Visit to a switchboard builder who fits out distribution cabinets. He wants an open single-pole fuse base for NH size 1 knife-blade links, 250 A continuous at 690 V AC. We expect to make 50,000 a year.

**Link.** Blades are 5.8 to 6.2 mm thick and 20 mm deep. The jaws stand 80 mm apart inside and 3 to 5 mm open when empty. Pulling a link must take 110 to 350 N. A link gives off up to 32 W. Prospective fault current is 120 kA, limited by the link. Links are changed dead, with the usual insulated handle.

**Cables.** M10 studs at 175 mm pitch take lugs up to 6 mm thick, tightened to 32 Nm with one spanner.

**Mounting.** The same base must lie flat on a panel, on two M10 screws set 25 mm apart lengthwise and 30 mm across, or sit firmly on a TH 35 rail with lips 1 or 1.5 mm thick. On the rail it is fitted and released from the front with a screwdriver.

**Room.** At most 220 mm long, 65 mm wide and 80 mm deep from its own back face, without the link. At most 400 g.

**Safety.** IEC 60269-2 applies. Live metal needs 8 mm clearance and 14 mm creepage to rail, panel and fixings. It works indoors behind a cabinet door, so IP00 is enough. Clip-on terminal shrouds and pole separators will follow, and the base must be ready for them.

We have a general electrical-hardware shop with machining, moulding, presswork, assembly and test. Outside suppliers cover castings, wire parts, machined parts, heat treatment, plating and standard fasteners.

**Design reasoning**

**What pulls, twists and heats the base**

Three loads shape the base. The first is the pull on a link, up to 350 N. If it all comes through one jaw, about 48 mm from the middle, the base levers over the far lip of the rail. The near lip then carries 350 × 65 / 35 = 650 N.

The second is the terminal nut at 32 Nm. With one spanner, the base itself must stop the bolt and the contact from turning.

The third is heat. The link gives off 32 W beside the jaws, so copper and plastic stay warm for years. Grip and screw tension must survive that.

**One insulating body with raised ends**

One moulded body carries everything. The alternative is a steel rail plate with an insulator under each contact. Each insulator would need 14 mm of surface path and a joint able to take 32 Nm. That puts three pieces and two joints in place of one piece, and 50,000 a year justifies a mould.

The body is 145 mm long, 56 mm wide and 30.5 mm high at its end platforms. A 20 mm deck between them holds the fixings. The contacts run 25 mm past each end of the body, so the terminal bolts can enter from behind. This gives 195 mm overall.

**A jaw without a joint**

The blade stands on edge along the base, while the terminal plate lies flat. A separate clip screwed to the plate would put another joint in the current path. At an assumed 20 µΩ, that joint alone loses 250² × 0.00002 = 1.25 W. Ears bent up from the sides of a 35 mm plate would each have to jog inward by about 12 mm to reach a 6 mm blade.

Instead, the plate's inner end is bent up across its full width and slit twice. Each outer part is twisted a quarter turn into a leaf. The inner edges stay close together, so the leaves face each other across the blade. The 3.6 mm tongue left between them ends 22 mm above the bed and stops the blade there.

The contact is quarter-hard copper, 2.5 mm thick and silver-plated. At the M5 holes the plate has 30 × 2.5 = 75 mm², or 3.3 A/mm². The two leaves, 15.5 × 2 mm each, run at 250 / 62 = 4 A/mm². That is high for copper, but they are short and touch both the blade and the plate.

**Steel keeps the grip**

Warm copper relaxes, so a steel spring supplies most of the force. It is a C of 3.2 mm wire. Its back lies in the contact's bend, trapped by the inner M5 screw, and its tips sit in coined seats behind the leaves. An open C also makes no closed steel ring round the current.

I estimate 180 N on each blade face, about 110 N of it from the spring. Four faces at a friction of 0.3 give 4 × 180 × 0.3 = 216 N of pull, near the middle of the permitted range. The wire sees 110 N × 31 mm / 3.2 mm³ = 1,070 MPa, and about 1,210 inside its bends, which calls for spring wire.

The leaves are formed 5.5 mm apart, and the spring should close them to about 5. Their tips flare and have an R6 lead-in, so a 6.2 mm blade can enter the closed jaws.

**Holding a contact against 32 Nm**

The M10 × 25 bolt leaves 22.5 mm in front of the plate. Washer, spring washer and nut take 12.6 mm, so a 6 mm lug still leaves 3.9 mm of bolt beyond the nut. Two stops pressed out of the plate stand 16.2 mm apart round the 16 mm head. They hold it until friction under the head takes over.

The contact lies in a bed 1.8 mm deep and 0.3 mm wider than the plate. Over 32.5 mm of bed, 32 Nm puts at least 1 kN on each wall before friction helps.

Two M5 screws from behind hold the contact, in threads tapped in the copper. At 2 Nm each pulls about 2 kN. Under a 9.2 mm lock washer alone the nylon would see 45 MPa. A 16 × 25.5 mm steel pressure plate under both screws brings it to 11 MPa, and the lock washers follow what creep remains.

**Panel or rail with the same back**

The panel screws sit in 20.5 mm counterbores, which take an M10 washer, with feet beneath them that reach the panel.

For the rail, I considered a sprung sliding foot. It must leave room for a 1.5 mm lip, so it is 0.5 mm loose on a 1 mm lip. Over the 35 mm rail, that lets the jaw tips rock by about 1 mm at every link change. A screw clamp takes up the difference.

The upper lip enters a fixed hook whose slot narrows from 1.7 to 0.95 mm, so either lip seats. Behind the lower lip, a 3 mm steel clamp turns with its M4 screw. A locking patch on the thread drags it through a quarter turn to a stop, then the screw draws it forward. It can close to 0.8 mm. When slackened it swings aside, and a small coil spring keeps it back. Open or closed, it stays within the back face, so the base still lies flat on a panel.

**How each piece is made**

The body is injection moulded in flame-retardant PA6-GF30, in two mould halves without slides. That asks for 0.5° of draft, 2.5 mm walls cored from behind, and a slot in the deck through which the mould forms the hook.

The contact is cut and bent in a progressive die. A forming tool then twists and irons the leaves and coins their tips, before tapping and silver plating. It needs a bend radius near the strip thickness and a long twist.

The jaw spring is bent on a CNC wire former, so it lies in one plane. It is stress relieved, zinc-plated and baked. The rail clamp is blanked from soft C45, tapped, then hardened and tempered. The pressure plate is pierced and blanked from DC01. The clamp spring is coiled from 0.5 mm stainless wire. Bolts, screws, nuts and washers are bought to standard sizes.

**Order of assembly**

Each jaw spring is spread into its contact. The contacts drop into their beds from the front. Pressure plates, lock washers and M5 screws follow from behind. The clamp spring and clamp go into the back, the M4 screw comes in from the front, and its tip is staked so that nothing can fall out. The terminal bolts, washers and nuts come last.

**Check against the brief**

- Jaw spacing 80 mm, studs 175 mm, panel holes 25 × 30 mm: met.
- Empty jaws 3 to 5 mm: not yet met, and to be tested. The estimate of 5.0 is right at the limit, so ordinary scatter would put many bases over it. Before release, the leaves must be formed closer than 5.5 mm and ironed thinner than 2 mm, so that they rest clear of 5 without a harder push; both sizes have to be worked out against the pull and the heat in the leaves. The model doesn't yet have these closer, thinner leaves.
- Pull 110 to 350 N: to be tested. I expect 170 to 256 N over the blade range, and about 120 N if the silver is slippery.
- 250 A with a 32 W link: to be tested for temperature rise. The leaves are the hot spot.
- Grip and screw tension over years of heat: not shown. Relaxation and creep must be worked out and tested.
- 120 kA prospective: to be tested with a link.
- 6 mm lugs: met.
- 32 Nm with one spanner: to be tested. The ends of the bed walls are close to the plastic's strength, and the bolt stops alone would bend away well below 32 Nm. Before release, friction's share must be worked out, and the bed deepened and the stops thickened if it falls short.
- Flat on a panel: met, though the clamp, when fully slack, comes just flush with the back face. Its spring lets the panel push it in.
- Firm on both rail lips, worked from the front: not yet met. Both lips fit at a rail width of 35 mm. But a 1.5 mm lip leaves only 0.1 mm of play, and IEC 60715 allows 0.3 mm more width, so the recess must be widened. The hold under a link's pull is to be tested. At 1 Nm the clamp would press the lip with 1,250 × 6.5 / 12 = 680 N if the locking patch took nothing. Each 0.1 Nm of the patch's drag costs 68 N, so the clamp is likely to press with less than the 650 N it may have to hold. The screw then carries 650 × 12 / 6.5 = 1,200 N, only 137 MPa on its thread, but the clamp sees 650 × 5.5 / 7.5 = 477 MPa, and its temper must be set for that. The base may lift slightly at the hardest pull, so the torque or the clamp's leverage must be raised, and the test must show how far it still lifts. The hook at 650 N sees 650 × 2.3 / 23 = 65 MPa, against about 105 at room temperature; its sharp inner corner and the heat are still to be worked out.
- Clearance 8 mm, creepage 14 mm: met, with over 18 and over 20 mm.
- Size: met, at 195 × 56 × about 71 mm against 220 × 65 × 80.
- Mass: met, at about 360 g against 400.
- Shrouds and separators: latch windows and T-grooves are provided. Fit is to be tested when those parts exist.
- IP00: met.
- IEC 60269-2: not yet met, because of the empty jaws. Its type tests are open.

Two weak spots remain. Pushing in a 6.2 mm blade may take over 300 N, more than an arm gives with ease, so the lead-in must be made gentler. The slit ends in the copper may yield locally on such a blade, so the strain there must be worked out and the rest gap measured again afterwards.

design.py (build123d, millimetres) builds the pieces and their assembly, and ends with product, the parts list, where each made piece names the folder of its shop programs. Its other words: bodies: what moves as one, the first standing still; joins: how the copies of a body hold; joints: a tree, each at 0 in the pose drawn; after: joints that move first; holds_by: the pair that keeps a setting, or hand, or load; stops: copies that meet at the end of a range; followers: pushed along until they touch; springs: their two ends; order: each copy with the way it comes from, and how far; show: about six seconds of the product at work; stands: false if it is held, hung or bolted down; mounted: what a wall, door or bench holds; set: formed after fitting; comes_out: pulls right out; limbs: a latch, tab or flap that bends as part of its piece; carries: the load of its use; yearly: how many are made in a year; spec: the ratings, loads, sizes and flows of such a product; turn: leaves its place by turning; tools: tool points with their payload.

FILE: design.py
"""Single-pole NH1 fuse base, 250 A, 690 V. In the body and the contacts x runs across the base, y along it and z out from the panel."""
from math import atan, cos, degrees, radians, sin, tan

from build123d import *


# Standard faces
TERMINAL_PITCH = 175  # IEC 60269-2 size 1, M10 studs
CLIP_SPACING = 80  # IEC 60269-2 size 1, inside the clips
BLADE_T, BLADE_H = 6, 20  # blade of an NH1 link
JAW_GAP = 5.5  # drawn as formed; at rest the spring closes it to 5, as the NH1 standard's 3 to 5 asks
FIXINGS = [(-15, 12.5), (15, -12.5)]  # IEC 60269-2 size 1
M10_CLEAR = 10.5
RAIL_W, RAIL_PLAY = 35, 0.6  # IEC 60715 TH 35
RAIL_FLOOR, RAIL_LEAD = 4.8, 1.2
RAIL_SLOT, WEDGE_SLOT, WEDGE_L = 1.7, 0.95, 0.6  # the hook's slot ends in a wedge that seats lips 1 and 1.5 thick
RAIL_REACH = 2.3  # of hook and clamp behind the lips

# Body
BODY_L, BODY_W = 145, 56
DRAFT = 0.5
EDGE_R = 0.8
WALL, RIB = 2.5, 1.6
DECK_H, DECK_END = 20, 33.5
RAMP_FOOT, RAMP_TOP, RAMP_R = 37, 38.5, 1.5
PLATFORM_H, PLATFORM_START, PLATFORM_R = 30.5, 42, 10
BED_DEPTH, BED_PLAY = 1.8, 0.3  # the bed's walls hold the contact's edges against the terminal's torque
BED_H = PLATFORM_H - BED_DEPTH
NECK_W = 43  # between the separator grooves
GUSSET_START, GUSSET_END = 44, 52
SKIRT_W, SKIRT_R = 46, 6
SLOPE = [(40.5, 0), (60, 17.5), (BODY_L / 2, 20.5)]  # y, z of the skirt's back edge
LIP_X, LIP_T, LIP_L, LIP_LOW, LIP_HIGH = 26.7, 1.6, 2.8, 5.5, 18.5
RECESS_L, RECESS_DEPTH, CATCH_H, CATCH_T = 12, 2.2, 7.5, 1.4
WINDOW_X, WINDOW_Y, WINDOW_W, WINDOW_L, WINDOW_LEAD = 24.8, 58, 3, 8, 1.3
LOOP_WALL, LOOP_LOW, LOOP_HIGH = 1.5, 22.5, 27
COUNTERBORE_D, COUNTERBORE_FLOOR = 20.5, 9  # takes an ISO 7089 M10 washer
FOOT_D, FOOT_Y = 19, 9.5  # feet under the panel screws; in the trough they leave room to hook the base on
SLOT_X, SLOT_L, SLOT_W = 7, 20, 5.5
SLOT_Y = (RAIL_W - SLOT_W) / 2
WELL_Y, WELL_D, WELL_FLOOR = -23, 8.5, 12.2
POCKET_D, POCKET_FLOOR = 6, 8  # for the clamp spring
SYMBOL_Y = -29
M4_CLEAR, M5_CLEAR = 4.3, 5.3
CROSS_WALL = 38  # parts the live screws from the rail
SCREW_YS = (49, 63.5)
SCREWS = [(0, side * y) for y in SCREW_YS for side in (1, -1)]
SCREW_PITCH = SCREW_YS[1] - SCREW_YS[0]
SCREW_SEAT, SCREW_WELL = BED_H - WALL, 17
HEEL_Y, HEEL_W, HEEL_H = -6.5, 3, 0.8  # rib that the clamp rocks on, lower than a rail's lip is thick
LAND_H = 1.6  # rib that the open clamp rides on, higher than a rail's lip is thick

# Contact, with y from the clip's inner edge and z from its bed
SHEET = 2.5  # quarter-hard Cu-ETP, which twisting and ironing work hard in the leaves
PLATE_W, PLATE_L, PLATE_R = 35, 57.5, 5
BEND_R, ROOT_H = 2, 5
LEAF_W, LEAF_T, LEAF_LOW, LEAF_H, LEAF_R = 15.5, 2, 30, 42, 2  # the leaves are ironed thinner and wider than they are cut
PROW = Pos(Y=LEAF_T - SHEET) * Rot(Z=3)  # each half of the bend is swept back from the middle
TWIST = [  # z, angle, width from the fold, thickness at the fold, level thickness at the slanting outer edge
    (8, 5.5, 13, SHEET, 2.6),
    (11, 15, 12.4, SHEET, 3),
    (14, 27, 11.8, 2.3, 3),
    (17, 41, 11.6, 2.1, 3),
    (20, 55, 11.8, LEAF_T, 2.9),
    (23, 69, 12.3, LEAF_T, 2.8),
    (26.5, 83, 13, LEAF_T, 2.5),
    (LEAF_LOW, 91, 13.4, LEAF_T, 2.3),
]
TONGUE_W, TONGUE_H = 3.6, LEAF_H - BLADE_H  # the blade stops on it, level with the leaves' tops
SLIT_W, SLIT_END = 2, 12
THROAT, FLARE_R, FLARE = 38, 11, 20  # the jaws' narrowest place, and the flare above it
LEAD_R = 6  # lead-in coined inside the flare, which takes a blade while the spring holds the jaws shut
LEAF_TRAVEL = (BLADE_T - JAW_GAP) / 2
LEAF_LEAN = tan(radians(1))  # the flat ends lie parallel once a blade has spread them
PIT_X, PIT_W, PIT_L, PIT_R, PIT_DEPTH = 10, 4, 11.5, 3, 1.5
STOP_GAP, STOP_W, STOP_L, STOP_H = 16.2, 2.3, 10.5, 2.6  # a stop has the volume of its pit
SEAT_D, SEAT_DEPTH = 4, 0.75
BOLT_Y = (TERMINAL_PITCH - CLIP_SPACING) / 2
TAPPED = [(0, y - CLIP_SPACING / 2) for y in SCREW_YS]

# Pressure plate
PRESSURE_W, PRESSURE_L, PRESSURE_T, PRESSURE_R = SCREW_WELL - 1, SCREW_PITCH + 11, 2, 2

# Jaw spring
WIRE_D, WIRE_CHAMFER = 3.2, 0.6
SPRING_BACK, SPRING_R, SPRING_BEND, SPRING_LEG = 19.8, 10, 128, 20.9
SPRING_Y, SPRING_Z, SPRING_LEAN = 4.4, 4.3, 5.5
SPRING_FREE = 5.8  # degrees that each bend is closed further than it sits, for 110 N on a blade
SPRING_H = SPRING_R - (SPRING_R - WIRE_D / 2) * cos(radians(SPRING_BEND)) + (SPRING_LEG - WIRE_CHAMFER) * sin(radians(SPRING_BEND))
SEAT_Y = SPRING_Y + SPRING_H * sin(radians(SPRING_LEAN))
SEAT_Z = SPRING_Z + SPRING_H * cos(radians(SPRING_LEAN))
SEAT_X = JAW_GAP / 2 + LEAF_T - SEAT_DEPTH

# Rail clamp and its spring
CLAMP_T, CLAMP_W, CLAMP_R, CLAMP_SINK = 3, 9, 2, 5.2
CLAMP_GAP, CLAMP_SLACK = 1.2, 0.6  # behind the rail's floor as drawn, and how much further when slack
CLAMP_ARM = -WELL_Y - RAIL_W / 2 + RAIL_REACH
CLAMP_Z = RAIL_FLOOR - CLAMP_GAP - CLAMP_T
CLAMP_DRAW = CLAMP_GAP - HEEL_H
COIL_D, COIL_WIRE, COIL_TURNS, COIL_FREE = 5.5, 0.5, 3, 7
COIL_L = POCKET_FLOOR - CLAMP_Z - CLAMP_T

# Bought parts
BOLT_THREAD, BOLT_PITCH, BOLT_L = 10, 1.5, 25
CONTACT_THREAD, CLAMP_THREAD, CLAMP_PITCH = 5, 4, 0.7
CLAMP_SCREW_L, STAKE_D = 12, 4.8
WASHER_T, SPRING_WASHER_T, LOCK_WASHER_T = 2, 2.2, 1.2

UP = (Align.CENTER, Align.CENTER, Align.MIN)
DOWN = (Align.CENTER, Align.CENTER, Align.MAX)
ONWARD = (Align.CENTER, Align.MIN)


def both_sides(points):
    """An outline from its right half."""
    return [*points, *[(-x, y) for x, y in reversed(points)]]


def drafted_block(x, y, size_x, size_y, low, high):
    """A block that has its size at the height low and widens toward the front."""
    with BuildPart() as block:
        with Locations((x, y, low)):
            Box(size_x, size_y, high - low, align=UP)
        draft(block.faces().filter_by(Plane.XY, reverse=True), Plane.XY.offset(low), -DRAFT)
    return block.part


def body_front():
    """The body as the front half of the mould shapes it, still solid behind."""
    with BuildPart() as front:
        # Deck, platforms, and the neck that ramps up to them
        with BuildSketch() as plan:
            with Locations((0, PLATFORM_START)):
                Rectangle(BODY_W, BODY_L / 2 - PLATFORM_START, align=ONWARD)
            fillet(plan.vertices().group_by(Axis.Y)[-1], PLATFORM_R)
            fillet(plan.vertices().group_by(Axis.Y)[0], 1.5)
            mirror(about=Plane.XZ)
        extrude(amount=PLATFORM_H, dir=(0, 0, 1), taper=DRAFT)
        with BuildSketch():
            Rectangle(NECK_W, 2 * GUSSET_START)
        extrude(amount=PLATFORM_H, taper=DRAFT)
        with BuildSketch(Plane.YZ) as saddle:
            Polygon(both_sides([(RAMP_FOOT, DECK_H), (RAMP_TOP, PLATFORM_H), (PLATFORM_START, PLATFORM_H), (PLATFORM_START, PLATFORM_H + 1)]), align=None)
            fillet(saddle.vertices().filter_by_position(Axis.X, -RAMP_TOP, RAMP_TOP), RAMP_R)
        extrude(amount=BODY_W, both=True, mode=Mode.SUBTRACT)
        with BuildSketch():
            RectangleRounded(BODY_W, 2 * DECK_END, 1.2)
        extrude(amount=DECK_H, taper=DRAFT)
        upward = front.faces().filter_by(lambda f: f.normal_at().Z > 0.1)
        rim = [e for f in upward for e in f.edges()]
        fillet([e for e in rim if rim.count(e) == 1], EDGE_R)

        for side in (1, -1):
            # Recess with the catch for a pole separator
            for z, depth in ((CATCH_H, RECESS_DEPTH), (0, RECESS_DEPTH - CATCH_T)):
                with BuildSketch(Plane.XY.offset(z)):
                    with Locations(Location((side * (BODY_W / 2 + 1), 0), side * 90)):
                        Trapezoid(RECESS_L + 2 * RECESS_DEPTH, depth + 1, 55, align=ONWARD)
                extrude(amount=DECK_H - z, taper=-DRAFT, mode=Mode.SUBTRACT)
            # Latch windows for the terminal shrouds, with their lead-ins
            for y in (WINDOW_Y, -WINDOW_Y):
                add(drafted_block(side * WINDOW_X, y, WINDOW_W, WINDOW_L, LOOP_LOW, LOOP_HIGH), mode=Mode.SUBTRACT)
                for z, lead in ((LOOP_HIGH, 0.2), (PLATFORM_H, WINDOW_LEAD)):
                    with BuildSketch(Plane.XY.offset(z)):
                        with Locations((side * (WINDOW_X + WINDOW_W / 2), y)):
                            Rectangle(2 * (WINDOW_W + lead), WINDOW_L + 2 * lead)
                loft(mode=Mode.SUBTRACT)

        # Slot over the rail hook
        add(drafted_block(SLOT_X, SLOT_Y, SLOT_L, SLOT_W, RAIL_FLOOR - RAIL_SLOT, DECK_H), mode=Mode.SUBTRACT)

        # Counterbores for the panel screws and the well for the clamp screw
        for places, d, floor in ((FIXINGS, COUNTERBORE_D, COUNTERBORE_FLOOR), ([(0, WELL_Y)], WELL_D, WELL_FLOOR)):
            with Locations([(x, y, floor) for x, y in places]):
                Cone(d / 2, d / 2 + DECK_H * tan(radians(DRAFT)), DECK_H, align=UP, mode=Mode.SUBTRACT)
            fillet(front.edges(Select.LAST).filter_by(GeomType.CIRCLE).group_by(Axis.Z)[-1], 0.5)

        # Beds for the contacts
        with Locations([Location((0, 0, PLATFORM_H), angle) * Pos(Y=CLIP_SPACING / 2) for angle in (0, 180)]):
            Box(PLATE_W + BED_PLAY, PLATE_L, BED_DEPTH, align=(*ONWARD, Align.MAX), mode=Mode.SUBTRACT)

        # Raised rail sign under the well
        with BuildSketch(Plane.XY.offset(DECK_H)):
            with Locations((0, SYMBOL_Y)):
                Polygon(both_sides([(2.7, -1.2), (3.3, 0.4), (4.3, 0.4), (4.3, 1.2), (2.7, 1.2), (2.1, -0.4)]), align=None)
        extrude(amount=0.3)
    return front.part


def feet():
    # They carry the panel screws' load straight to the panel, on both sides of the rail's lips
    with BuildPart() as pair:
        with Locations(FIXINGS):
            Cone(FOOT_D / 2, FOOT_D / 2 + 0.1, RAIL_FLOOR, align=UP)
    return pair.part


def deck_coring():
    # The hollow behind the deck, less its ribs and bosses
    depth = DECK_H - WALL
    with BuildPart() as hollow:
        with BuildSketch() as pocket:
            Rectangle(BODY_W - 2 * WALL, 2 * (DECK_END - WALL))
            Rectangle(NECK_W - 2 * WALL, 2 * CROSS_WALL)
            with GridLocations(BODY_W - 2 * WALL, 0, 2, 1):
                Rectangle(2 * RECESS_DEPTH, RECESS_L + 2 * WALL, mode=Mode.SUBTRACT)
            fillet(pocket.vertices(), EDGE_R)
        extrude(amount=depth, taper=DRAFT)
        # Bosses with their feet, the slot's walls and the rib that the rail's lower lip is clamped to
        with Locations([(x, y, RAIL_FLOOR) for x, y in FIXINGS]):
            Cone(COUNTERBORE_D / 2 + 2, COUNTERBORE_D / 2 + WALL, depth, align=UP, mode=Mode.SUBTRACT)
        add(feet(), mode=Mode.SUBTRACT)
        with Locations((0, WELL_Y, RAIL_FLOOR)):
            Cone(WELL_D / 2 + 2, WELL_D / 2 + WALL, depth, align=UP, mode=Mode.SUBTRACT)
        stop = CLAMP_W / 2 + 0.04
        ribs = [  # middle x, y; size x, y; how far from the back it ends
            (SLOT_X - 1, SLOT_Y, SLOT_L + 2 * RIB + 2, SLOT_W + 2 * RIB, RAIL_FLOOR),
            (0, (RAIL_W + WALL) / 2, BODY_W, WALL, 0),  # carries the hook
            (0, (RIB - RAIL_W) / 2, BODY_W, RIB, RAIL_FLOOR),
            (FIXINGS[0][0], -8, RIB, 18, RAIL_FLOOR),
            (FIXINGS[1][0], 5, RIB, 13, RAIL_FLOOR),
            *[(side * BODY_W / 2, -(RAIL_W + WALL) / 2, BODY_W - 3 * CLAMP_ARM, WALL + RAIL_PLAY, 0) for side in (1, -1)],  # bear on the rail's lower edge
            (0, WELL_Y + HEEL_Y, CLAMP_W + 2 * RIB, HEEL_W, RAIL_FLOOR - HEEL_H),
            (-stop - WALL / 2, WELL_Y - stop - CLAMP_ARM, WALL, 2 * CLAMP_ARM, 0),  # stops the clamp at both ends of its quarter turn
            (stop + RIB, WELL_Y - stop, WALL, CLAMP_W / 2, RAIL_FLOOR - LAND_H),  # keeps it behind the lip until it has swung shut
            (0, (RAIL_W / 2 + PLATFORM_START) / 2, RIB, PLATFORM_START - RAIL_W / 2 - 2, RAIL_FLOOR),
        ]
        for rib in ribs:
            add(drafted_block(*rib, DECK_H), mode=Mode.SUBTRACT)
    return hollow.part


def platform_coring():
    """What is taken from behind one platform: round its skirt, inside it, and under its slope."""
    roof, end = PLATFORM_H - WALL, BODY_L / 2
    with BuildPart() as skirt:
        with BuildSketch() as plan:
            Polygon(both_sides([(BODY_W / 2 + 1, GUSSET_START - 1), (SKIRT_W / 2, GUSSET_END), (SKIRT_W / 2, end - 0.5)]), align=None)
            fillet(plan.vertices().filter_by_position(Axis.Y, GUSSET_END, end), SKIRT_R)
        extrude(amount=roof)
        draft(skirt.faces().filter_by(Plane.XY, reverse=True), Plane.XY.offset(roof), -DRAFT)
        add(drafted_block(0, WINDOW_Y, BODY_W + 4, WINDOW_L + 2 * LOOP_WALL, LOOP_LOW, roof))
    # Pocket, with ribs that make a well round the live screw heads
    with BuildPart() as pocket:
        neck, inside = NECK_W / 2 - WALL, SKIRT_W / 2 - WALL
        with BuildSketch() as plan:
            Polygon(both_sides([(neck, CROSS_WALL + WALL), (neck, PLATFORM_START + WALL), (BODY_W / 2 - 3.5, PLATFORM_START + WALL), (inside, GUSSET_END - 1), (inside, end - 3)]), align=None)
            fillet(plan.vertices().group_by(Axis.Y)[-1], SKIRT_R - WALL)
            fillet(plan.vertices().filter_by_position(Axis.Y, 0, GUSSET_END), 1.2)
        extrude(amount=SCREW_SEAT)
        draft(pocket.faces().filter_by(Plane.XY, reverse=True), Plane.XY, DRAFT)
        length = end - CROSS_WALL - WALL
        along = CROSS_WALL + (length + WALL) / 2
        for side in (1, -1):
            add(drafted_block(side * (SCREW_WELL + RIB) / 2, along, RIB, length, 0, roof), mode=Mode.SUBTRACT)
            add(drafted_block(side * (SCREW_WELL + RIB + inside) / 2, sum(SCREW_YS) / 2, inside, RIB, 0, roof), mode=Mode.SUBTRACT)
    with BuildPart() as hollow:
        with Locations((0, GUSSET_START, 0)):
            Box(BODY_W + 2, end - GUSSET_START + 1, roof, align=(*ONWARD, Align.MIN))
        add(skirt.part, mode=Mode.SUBTRACT)
        add(pocket.part)
        with BuildSketch(Plane.YZ):
            Polygon((end, 0), *reversed(SLOPE), align=None)
        extrude(amount=BODY_W / 2 + 1, both=True)
    return hollow.part


def make_body():
    front, deck, platform = body_front(), deck_coring(), platform_coring()
    with BuildPart() as body:
        add(front)
        add([deck, platform, platform.rotate(Axis.Z, 180)], mode=Mode.SUBTRACT)
        # Recess for the TH 35 rail, with a lead-in for its lower lip
        with BuildSketch(Plane.YZ):
            with Locations((-RAIL_PLAY / 2, 0)):
                Trapezoid(RAIL_W + RAIL_PLAY, RAIL_FLOOR, 90 - DRAFT, align=ONWARD)
            with Locations((-RAIL_W / 2 - RAIL_PLAY, 0)):
                RegularPolygon(RAIL_LEAD, 4)
        extrude(amount=BODY_W, both=True, mode=Mode.SUBTRACT)
        add(feet() & drafted_block(0, 0, BODY_W, 2 * FOOT_Y, 0, DECK_H))
        # Fixed hook with a lead-in and a wedge
        tip, face, root = RAIL_W / 2 - RAIL_REACH, RAIL_FLOOR - RAIL_SLOT, RAIL_FLOOR - WEDGE_SLOT
        with BuildSketch(Plane.YZ.offset(SLOT_X)):
            Polygon((tip, 0.4), (RAIL_W / 2 + 1, 0.4), (RAIL_W / 2 + 1, root), (RAIL_W / 2, root), (RAIL_W / 2 - WEDGE_L, face), (tip + 0.8, face), (tip, face - 0.5), align=None)
        extrude(amount=SLOT_L / 2 - 0.5, both=True)
        # Lips of the four T-grooves for pole separators
        with BuildSketch(Plane.XY.offset(LIP_LOW)):
            for y in (DECK_END + LIP_L / 2 - 0.7, PLATFORM_START - LIP_L / 2 + 0.7):
                with GridLocations(2 * LIP_X, 2 * y, 2, 2):
                    Rectangle(LIP_T, LIP_L + 1.4)
        extrude(amount=LIP_HIGH - LIP_LOW, taper=DRAFT)
        for places, d in ((FIXINGS, M10_CLEAR), ([(0, WELL_Y)], M4_CLEAR), (SCREWS, M5_CLEAR)):
            with Locations(places):
                Hole(d / 2)
        with Locations((0, WELL_Y)):
            Cone(POCKET_D / 2 + 0.1, POCKET_D / 2, POCKET_FLOOR, align=UP, mode=Mode.SUBTRACT)
    return body.part


def jaw_face(z):
    """How far the right leaf stands from the middle at the height z. Below its flat end it keeps clear of the blade."""
    if z >= LEAF_LOW:
        return JAW_GAP / 2 + LEAF_LEAN * (THROAT - z)
    root = TONGUE_W / 2 + SLIT_W
    return root + (jaw_face(LEAF_LOW) - root) * (z - SLIT_END) / (LEAF_LOW - SLIT_END)


def contact_plate():
    """Right half of the terminal plate, bent up at its inner end."""
    with BuildPart() as plate:
        with BuildSketch(Plane(PROW * Plane.YZ.location)) as side:
            Polygon((0, 0), (2 * PLATE_L, 0), (2 * PLATE_L, SHEET), (SHEET, SHEET), (SHEET, ROOT_H), (0, ROOT_H), align=None)
            fillet(side.vertices().sort_by_distance((SHEET, SHEET))[0], BEND_R)
            fillet(side.vertices().sort_by_distance((0, 0))[0], BEND_R + SHEET)
        extrude(amount=PLATE_W, both=True)
        with BuildSketch():
            RectangleRounded(PLATE_W, 2 * PLATE_L, PLATE_R)
        extrude(amount=ROOT_H, mode=Mode.INTERSECT)
        split(bisect_by=Plane.YZ)
    return plate.part


def fold_poles(z, angle, width, thick, edge):
    """Control points of the front and the back of one level section, from the middle to the outer edge."""
    fold = Location((jaw_face(z), LEAF_T, z), angle)
    front = (Vector(0, LEAF_T, z), fold.position, (fold * Pos(width, 0)).position)
    back = (Vector(0, LEAF_T - thick, z), fold.position + Vector(tan(radians(angle / 2)), -1) * thick, (fold * Pos(width, -edge)).position)
    soft = 1 - z / LEAF_LOW
    return [[middle, corner + (middle - corner) * soft, corner, corner, corner + (end - corner) * soft, end] for middle, corner, end in (front, back)]


def contact_fold():
    """Right half of the upstand, which folds back through a quarter turn into the leaf."""
    with BuildPart() as fold:
        sections = [contact_plate().faces().sort_by(Axis.Z)[-1]]
        for row in TWIST:
            front, back = fold_poles(*row)
            with BuildLine() as outline:
                Bezier(*front)
                Line(front[-1], back[-1])
                Bezier(*reversed(back))
                Line(back[0], front[0])
            sections.append(Face(outline.wire()))
        loft(sections)
        # Slit between tongue and leaf, and the room for the blade
        with BuildSketch(Plane.XZ):
            with BuildLine():
                slit = Polyline((TONGUE_W / 2, SLIT_END), (TONGUE_W / 2, TONGUE_H), (0, TONGUE_H), (0, LEAF_LOW), *[(jaw_face(z), z) for z in (LEAF_LOW, SLIT_END)])
                ThreePointArc(slit @ 1, ((TONGUE_W + SLIT_W) / 2, SLIT_END - SLIT_W / 2), slit @ 0)
            make_face()
        extrude(amount=PLATE_L, both=True, mode=Mode.SUBTRACT)
    return fold.part


def contact_leaf(section):
    """The flat end of the right leaf, with a flared lead-in for the blade and a coined seat for the spring's tip."""
    with BuildPart() as leaf:
        rise = Vector(-LEAF_LEAN, 0, 1) * (THROAT - LEAF_LOW)
        extrude(section, rise.length, dir=rise.normalized())
        revolve(leaf.faces().sort_by(Axis.Z)[-1], Axis((JAW_GAP / 2 + FLARE_R, 0, THROAT), (0, 1, 0)), FLARE)
        with BuildSketch(Plane.YZ):
            RectangleRounded(LEAF_W, LEAF_H, LEAF_R, align=Align.MIN)
        extrude(amount=PLATE_W, mode=Mode.INTERSECT)
        with BuildSketch(Plane.XZ):
            with Locations((JAW_GAP / 2 + LEAD_R, THROAT)):
                Rectangle(2 * LEAD_R, 2 * LEAD_R, align=(Align.MAX, Align.MIN))
                Circle(LEAD_R, mode=Mode.SUBTRACT)
        extrude(amount=PLATE_L, both=True, mode=Mode.SUBTRACT)
        with Locations(Plane((SEAT_X, SEAT_Y, SEAT_Z), z_dir=(1, 0, 0))):
            Cylinder(SEAT_D / 2, LEAF_T, align=UP, mode=Mode.SUBTRACT)
    return leaf.part


def make_contact():
    plate, fold = contact_plate(), contact_fold()
    leaf = contact_leaf(fold.faces().sort_by(Axis.Z)[-1])
    with BuildPart() as contact:
        add([plate, fold, leaf])
        # Pit in front, whose metal is extruded backward as a stop that keeps the bolt's head from turning
        with BuildSketch(Plane.XY.offset(SHEET)) as pit:
            with Locations((PIT_X, BOLT_Y)):
                Rectangle(PIT_W, PIT_L)
            fillet(pit.vertices().group_by(Axis.X)[-1], PIT_R)
        extrude(amount=-PIT_DEPTH, mode=Mode.SUBTRACT)
        with Locations(((STOP_GAP + STOP_W) / 2, BOLT_Y)):
            Box(STOP_W, STOP_L, STOP_H, align=DOWN)
        mirror(about=Plane.YZ)
        with Locations((0, BOLT_Y)):
            Hole(M10_CLEAR / 2)
        with Locations(TAPPED):
            Cylinder(CONTACT_THREAD / 2, SHEET, align=UP, mode=Mode.SUBTRACT)
    return contact.part


def make_pressure_plate():
    # Spreads the load of a contact's two screws, 2 N m each, to 11 MPa on the warm plastic
    with BuildPart() as plate:
        with BuildSketch():
            RectangleRounded(PRESSURE_W, PRESSURE_L, PRESSURE_R)
        extrude(amount=PRESSURE_T)
        with GridLocations(0, SCREW_PITCH, 1, 2):
            Hole(M5_CLEAR / 2)
    return plate.part


def make_jaw_spring():
    with BuildPart() as spring:
        with BuildLine() as path:
            back = Line((-SPRING_BACK / 2, 0), (SPRING_BACK / 2, 0))
            for end, way in ((1, 1), (0, -1)):
                bow = JernArc(back @ end, (way, 0), SPRING_R, way * SPRING_BEND)
                leg = PolarLine(bow @ 1, SPRING_LEG, direction=bow % 1)
        with BuildSketch(Plane(leg @ 1, z_dir=leg % 1)):
            Circle(WIRE_D / 2)
        sweep(path=path.wire())
        chamfer(spring.faces().filter_by(GeomType.PLANE).edges(), WIRE_CHAMFER)
    return spring.part


def make_rail_clamp():
    # Balanced on its screw, which swings it a quarter turn behind the TH 35 rail's lip and then draws it tight with 1 N m
    with BuildPart() as clamp:
        with BuildSketch():
            RectangleRounded(CLAMP_W, 2 * CLAMP_ARM, CLAMP_R)
        extrude(amount=CLAMP_T)
        with Locations(Rot(X=180)):
            CounterSinkHole(CLAMP_THREAD / 2, CLAMP_SINK / 2, counter_sink_angle=90)
    return clamp.part


def make_clamp_spring():
    # Keeps the screw's head seated and the slack clamp behind the lip; its friction keeps the clamp open
    return ring(COIL_D - 2 * COIL_WIRE, COIL_D, COIL_L)


def hexagon(height):
    """M10 head or nut, 16 across its flats, corners chamfered."""
    with BuildPart() as prism:
        with BuildSketch():
            RegularPolygon(8, 6, major_radius=False)
        extrude(amount=height)
        with BuildSketch(Plane.XZ):
            Polygon((0, 0), (7.8, 0), (9.5, 1), (9.5, height - 1), (7.8, height), (0, height), align=None)
        revolve(mode=Mode.INTERSECT)
    return prism.part


def make_terminal_bolt():
    head = hexagon(6.4)
    with BuildPart() as bolt:
        Cylinder(BOLT_THREAD / 2, BOLT_L, align=DOWN)
        chamfer(bolt.edges().sort_by(Axis.Z)[0], 0.8)
        add(head)
    return bolt.part


def make_nut():
    blank = hexagon(8.4)
    with BuildPart() as nut:
        add(blank)
        Hole(BOLT_THREAD / 2)
    return nut.part


def ring(bore, d, t, slit=False):
    with BuildPart() as washer:
        Cylinder(d / 2, t, align=UP)
        Hole(bore / 2)
        if slit:
            with Locations(Location((d / 2, 0, t / 2), (30, 0, 0))):
                Box(d / 2, 0.5, 4 * t, mode=Mode.SUBTRACT)
    return washer.part


def make_washer():
    return ring(10.5, 20, WASHER_T)


def make_spring_washer():
    return ring(10.2, 18.1, SPRING_WASHER_T, slit=True)


def make_lock_washer():
    return ring(5.1, 9.2, LOCK_WASHER_T, slit=True)  # keeps a contact screw tight as the plastic creeps


def pan_screw(d, length, head_d, head_h):
    with BuildPart() as screw:
        Cylinder(head_d / 2, head_h, align=UP)
        fillet(screw.edges().sort_by(Axis.Z)[-1], head_h / 2)
        Cylinder(d / 2, length, align=DOWN)
        chamfer(screw.edges().sort_by(Axis.Z)[0], 0.12 * d)
        for plane in (Plane.XZ, Plane.YZ):  # cross recess
            with BuildSketch(plane):
                Polygon(both_sides([(d / 8, head_h / 3), (d / 2, head_h)]), align=None)
            extrude(amount=d / 10, both=True, mode=Mode.SUBTRACT)
    return screw.part


def make_contact_screw():
    return pan_screw(CONTACT_THREAD, 18, 9.5, 3.7)


def make_clamp_screw():
    bought = pan_screw(CLAMP_THREAD, CLAMP_SCREW_L, 8, 3.1)
    with BuildPart() as screw:
        add(bought)
        # The tip is spread in the clamp's countersink after fitting, so that neither can drop out
        with Locations((0, 0, -CLAMP_SCREW_L)):
            Cone(STAKE_D / 2, STAKE_D / 2 - 1, 1, align=UP)
    return screw.part


MIDDLE_Z = CLIP_SPACING / 2 + PLATE_L
BASE = Pos(Z=MIDDLE_Z) * Rot(X=90)
ENDS = [BASE * Rot(Z=angle) * Pos(0, CLIP_SPACING / 2, BED_H) for angle in (0, 180)]
STUDS = [end * Pos(0, BOLT_Y, SHEET) for end in ENDS]
SCREW_SEATS = [end * Pos(x, y, SCREW_SEAT - PRESSURE_T - BED_H) * Rot(X=180) for end in ENDS for x, y in TAPPED]

if __name__ == "__main__":
    contact, spring = make_contact(), make_jaw_spring()
    screw, pressure_plate, lock_washer = make_contact_screw(), make_pressure_plate(), make_lock_washer()
    bolt, washer, spring_washer, nut = make_terminal_bolt(), make_washer(), make_spring_washer(), make_nut()
    assembly = Compound(children=[
        BASE * make_body(),  # Body-1
        *[end * contact for end in ENDS],  # Contact
        *[end * Pos(0, SPRING_Y, SPRING_Z) * Rot(X=90 - SPRING_LEAN) * spring for end in ENDS],  # Jaw spring
        *[BASE * Pos(0, side * sum(SCREW_YS) / 2, SCREW_SEAT - PRESSURE_T) * pressure_plate for side in (1, -1)],  # Pressure plate
        *[seat * lock_washer for seat in SCREW_SEATS],  # Lock washer
        *[seat * Pos(Z=LOCK_WASHER_T) * screw for seat in SCREW_SEATS],  # Contact screw
        *[stud * Pos(Z=-SHEET) * Rot(180, 0, 90) * bolt for stud in STUDS],  # Terminal bolt
        *[stud * washer for stud in STUDS],  # Washer
        *[stud * Pos(Z=WASHER_T) * spring_washer for stud in STUDS],  # Spring washer
        *[stud * Pos(Z=WASHER_T + SPRING_WASHER_T) * Rot(Z=angle) * nut for stud, angle in zip(STUDS, (25, 0))],  # Nut
        BASE * Pos(0, WELL_Y, CLAMP_Z) * make_rail_clamp(),  # Rail clamp-1
        BASE * Pos(0, WELL_Y, CLAMP_Z + CLAMP_T) * make_clamp_spring(),  # Clamp spring-1
        BASE * Pos(0, WELL_Y, WELL_FLOOR) * make_clamp_screw(),  # Clamp screw-1
    ])

FRONT, BACK = [0, -1, 0], [0, 1, 0]
CLAMP_AXIS = [0, -WELL_FLOOR, MIDDLE_Z + WELL_Y]
SCREW_TIGHT, SCREW_SLACK = -360 * CLAMP_DRAW / CLAMP_PITCH, 360 * CLAMP_SLACK / CLAMP_PITCH
LUG_ROOM = 7.5  # for a cable lug under the washers
NUT_OPEN, NUT_OFF = 360 * LUG_ROOM / BOLT_PITCH, 13 * 360
LEAVES = {f"jaw {n + 1} leaf {leaf}": (n, side) for n in (0, 1) for leaf, side in (("a", 1), ("b", -1))}
SLIT_X = (TONGUE_W + JAW_GAP) / 4
SPREAD = round(degrees(atan(LEAF_TRAVEL / (THROAT - SLIT_END))), 2)

product = {
    "name": "Single-pole NH1 fuse base, 250 A, 690 V",
    "yearly": 50000,
    "pieces": {
        "Body": {"folder": "body", "material": "PA6-GF30 V0", "finish": "#c9c9cb plastic"},
        "Contact": {"folder": "contact", "material": "copper ETP", "finish": "silver"},
        "Jaw spring": {"folder": "jaw_spring", "material": "spring steel", "finish": "zinc steel"},
        "Rail clamp": {"folder": "rail_clamp", "material": "steel C45", "finish": "zinc steel"},
        "Clamp spring": {"folder": "clamp_spring", "material": "stainless steel 304", "finish": "stainless steel"},
        "Pressure plate": {"folder": "pressure_plate", "material": "steel DC01", "finish": "zinc steel"},
        "Contact screw": {"bought": "ISO7045 M5x18", "finish": "zinc steel"},
        "Lock washer": {"bought": "spring lock washer M5, DIN 127 B, 5.1 x 9.2 x 1.2", "material": "zinc steel", "finish": "zinc steel", "grams": 0.36},
        "Clamp screw": {"bought": "pan head screw M4 x 12 with a polyamide locking patch, DIN 267-28", "material": "zinc steel", "finish": "zinc steel", "grams": 2,
                        "set": True, "threads": [{"male": True, "d": CLAMP_THREAD, "pitch": CLAMP_PITCH, "from": [0, 0, 0], "to": [0, 0, (STAKE_D - CLAMP_THREAD) / 2 - CLAMP_SCREW_L]}]},
        "Terminal bolt": {"bought": "ISO4017 M10x25", "finish": "zinc steel"},
        "Washer": {"bought": "ISO7089 M10", "finish": "zinc steel"},
        "Spring washer": {"bought": "spring lock washer M10, DIN 127 B, 10.2 x 18.1 x 2.2", "material": "zinc steel", "finish": "zinc steel", "grams": 2.6},
        "Nut": {"bought": "ISO4032 M10", "finish": "zinc steel"},
    },
    "bodies": {"base": ["Body-1"], "upper bolt": ["Terminal bolt-1"], "lower bolt": ["Terminal bolt-2"], "upper nut": ["Nut-1"], "lower nut": ["Nut-2"], "clamp screw": ["Clamp screw-1"], "clamp": ["Rail clamp-1"]},
    "joins": [[f"Jaw spring-{n}", f"Contact-{n}", "snap"] for n in (1, 2)],
    "joints": [
        *[joint for n, name, stud in zip((1, 2), ("upper", "lower"), STUDS) for joint in (
            {"name": f"{name} bolt", "type": "slide", "on": "base", "moves": f"{name} bolt", "at": list(stud.position), "axis": BACK, "range": [0, LUG_ROOM], "after": {f"{name} nut": NUT_OPEN}},
            {"name": f"{name} nut", "type": "screw", "on": f"{name} bolt", "moves": f"{name} nut", "at": list(stud.position), "axis": FRONT, "pitch": BOLT_PITCH,
             "range": [0, NUT_OFF], "comes_out": True, "holds_by": [f"Spring washer-{n}", f"Nut-{n}"]})],
        # The locking patch takes the clamp round with the screw
        {"name": "clamp", "type": "turn-slide", "on": "base", "moves": "clamp", "at": CLAMP_AXIS, "axis": FRONT,
         "range": {"slide": [-CLAMP_SLACK, CLAMP_DRAW], "turn": [0, 90]}, "after": {"clamp screw": SCREW_SLACK}, "holds_by": ["Clamp spring-1", "Rail clamp-1"]},
        {"name": "clamp screw", "type": "screw", "on": "clamp", "moves": "clamp screw", "at": CLAMP_AXIS, "axis": FRONT, "pitch": CLAMP_PITCH,
         "range": [SCREW_TIGHT, SCREW_SLACK], "holds_by": ["Clamp screw-1", "Rail clamp-1"]},
    ],
    # The clamp spring pushes the clamp back until the screw's head lies on the well's floor
    "followers": [{"joint": "clamp.slide", "between": ["Clamp screw-1", "Body-1"], "toward": -1}],
    "stops": [
        *[{"joint": f"{name} bolt", "at": LUG_ROOM, "between": [f"Nut-{n}", f"Spring washer-{n}"]} for n, name in ((1, "upper"), (2, "lower"))],
        *[{"joint": "clamp.turn", "at": at, "between": ["Rail clamp-1", "Body-1"]} for at in (0, 90)],
        {"joint": "clamp screw", "at": SCREW_SLACK, "between": ["Clamp screw-1", "Rail clamp-1"]},
    ],
    # The link's blade spreads the leaves, 180 N each; they bend all along their twist, not about one line
    "limbs": [{"name": name, "of": f"Contact-{n + 1}", "box": [[min(side * SLIT_X, side * PLATE_W), -2, SLIT_END], [max(side * SLIT_X, side * PLATE_W), LEAF_W + 2, LEAF_H + 1]],
               "at": list((ENDS[n] * Pos(side * (SLIT_X + PLATE_W / 2) / 2, SHEET, SLIT_END)).position), "axis": [0, 0, -side if n else side], "range": [0, SPREAD]} for name, (n, side) in LEAVES.items()],
    "springs": [
        *[{"copy": f"Jaw spring-{n}", "from": [f"jaw {n} leaf a", list((end * Pos(SEAT_X, SEAT_Y, SEAT_Z)).position)],
           "to": [f"jaw {n} leaf b", list((end * Pos(-SEAT_X, SEAT_Y, SEAT_Z)).position)]} for n, end in enumerate(ENDS, 1)],
        {"copy": "Clamp spring-1", "from": ["base", [0, -POCKET_FLOOR, CLAMP_AXIS[2]]], "to": ["clamp", [0, COIL_L - POCKET_FLOOR, CLAMP_AXIS[2]]]},
    ],
    "order": [
        {"put": ["Body-1"]},
        *[step for n, way in ((1, 1), (2, -1)) for step in (
            {"group": f"jaw {n}", "steps": [{"put": [f"Contact-{n}"]}, {"put": [f"Jaw spring-{n}"], "from": [0, 0, way], "travel": 60}]},
            {"put": [f"@jaw {n}"], "from": FRONT, "travel": 30})],
        {"put": ["Pressure plate-1", "Pressure plate-2"], "from": BACK, "travel": 50},
        *[{"put": [f"{name}-{n}" for n in (1, 2, 3, 4)], "from": BACK, "travel": 50} for name in ("Lock washer", "Contact screw")],
        {"put": ["Clamp spring-1"], "from": BACK, "travel": 20},
        {"put": ["Rail clamp-1"], "from": BACK, "travel": 20},
        {"put": ["Clamp screw-1"], "from": FRONT, "travel": 30},
        {"put": ["Terminal bolt-1", "Terminal bolt-2"], "from": BACK, "travel": 35},
        *[{"put": [f"{name}-1", f"{name}-2"], "from": FRONT, "travel": 30} for name in ("Washer", "Spring washer", "Nut")],
    ],
    "show": [
        {"move": {"clamp screw": SCREW_SLACK}, "seconds": 0.4},
        {"move": {"clamp.turn": 90}, "seconds": 0.3},
        {"move": {"clamp.turn": 0}, "seconds": 0.4},
        {"move": {"clamp screw": SCREW_TIGHT}, "seconds": 0.6},
        {"move": {"upper nut": NUT_OPEN, "lower nut": NUT_OPEN}, "seconds": 1.5},
        {"move": {"upper nut": 0, "lower nut": 0}, "seconds": 1.5},
        {"move": dict.fromkeys(LEAVES, SPREAD), "seconds": 0.7},
        {"move": dict.fromkeys(LEAVES, 0), "seconds": 0.7},
    ],
    "stands": False,
    "mounted": ["Body-1"],
    "carries": [{"on": ["Contact-1", "Contact-2"], "newtons": 350, "way": FRONT}],  # the greatest pull of an NH1 link
    "spec": {
        "mates": [["Body-1", "NH1 base"], ["Body-1", "DIN foot"], ["Terminal bolt-1", "stud M10"], ["Terminal bolt-2", "stud M10"]],
        "loads": [{"joint": f"{name} nut", "newton_metres": 32} for name in ("upper", "lower")],
        "swap": {"pull": FRONT, "grip": "Body-1", "release": "clamp screw", "live": False, "tools": True},
        "volts": 690, "amps": 250, "hz": 50, "ka": 120, "watts_lost": 4, "cooling": "AN", "ip": 0,
        "grams": 359,
    },
}
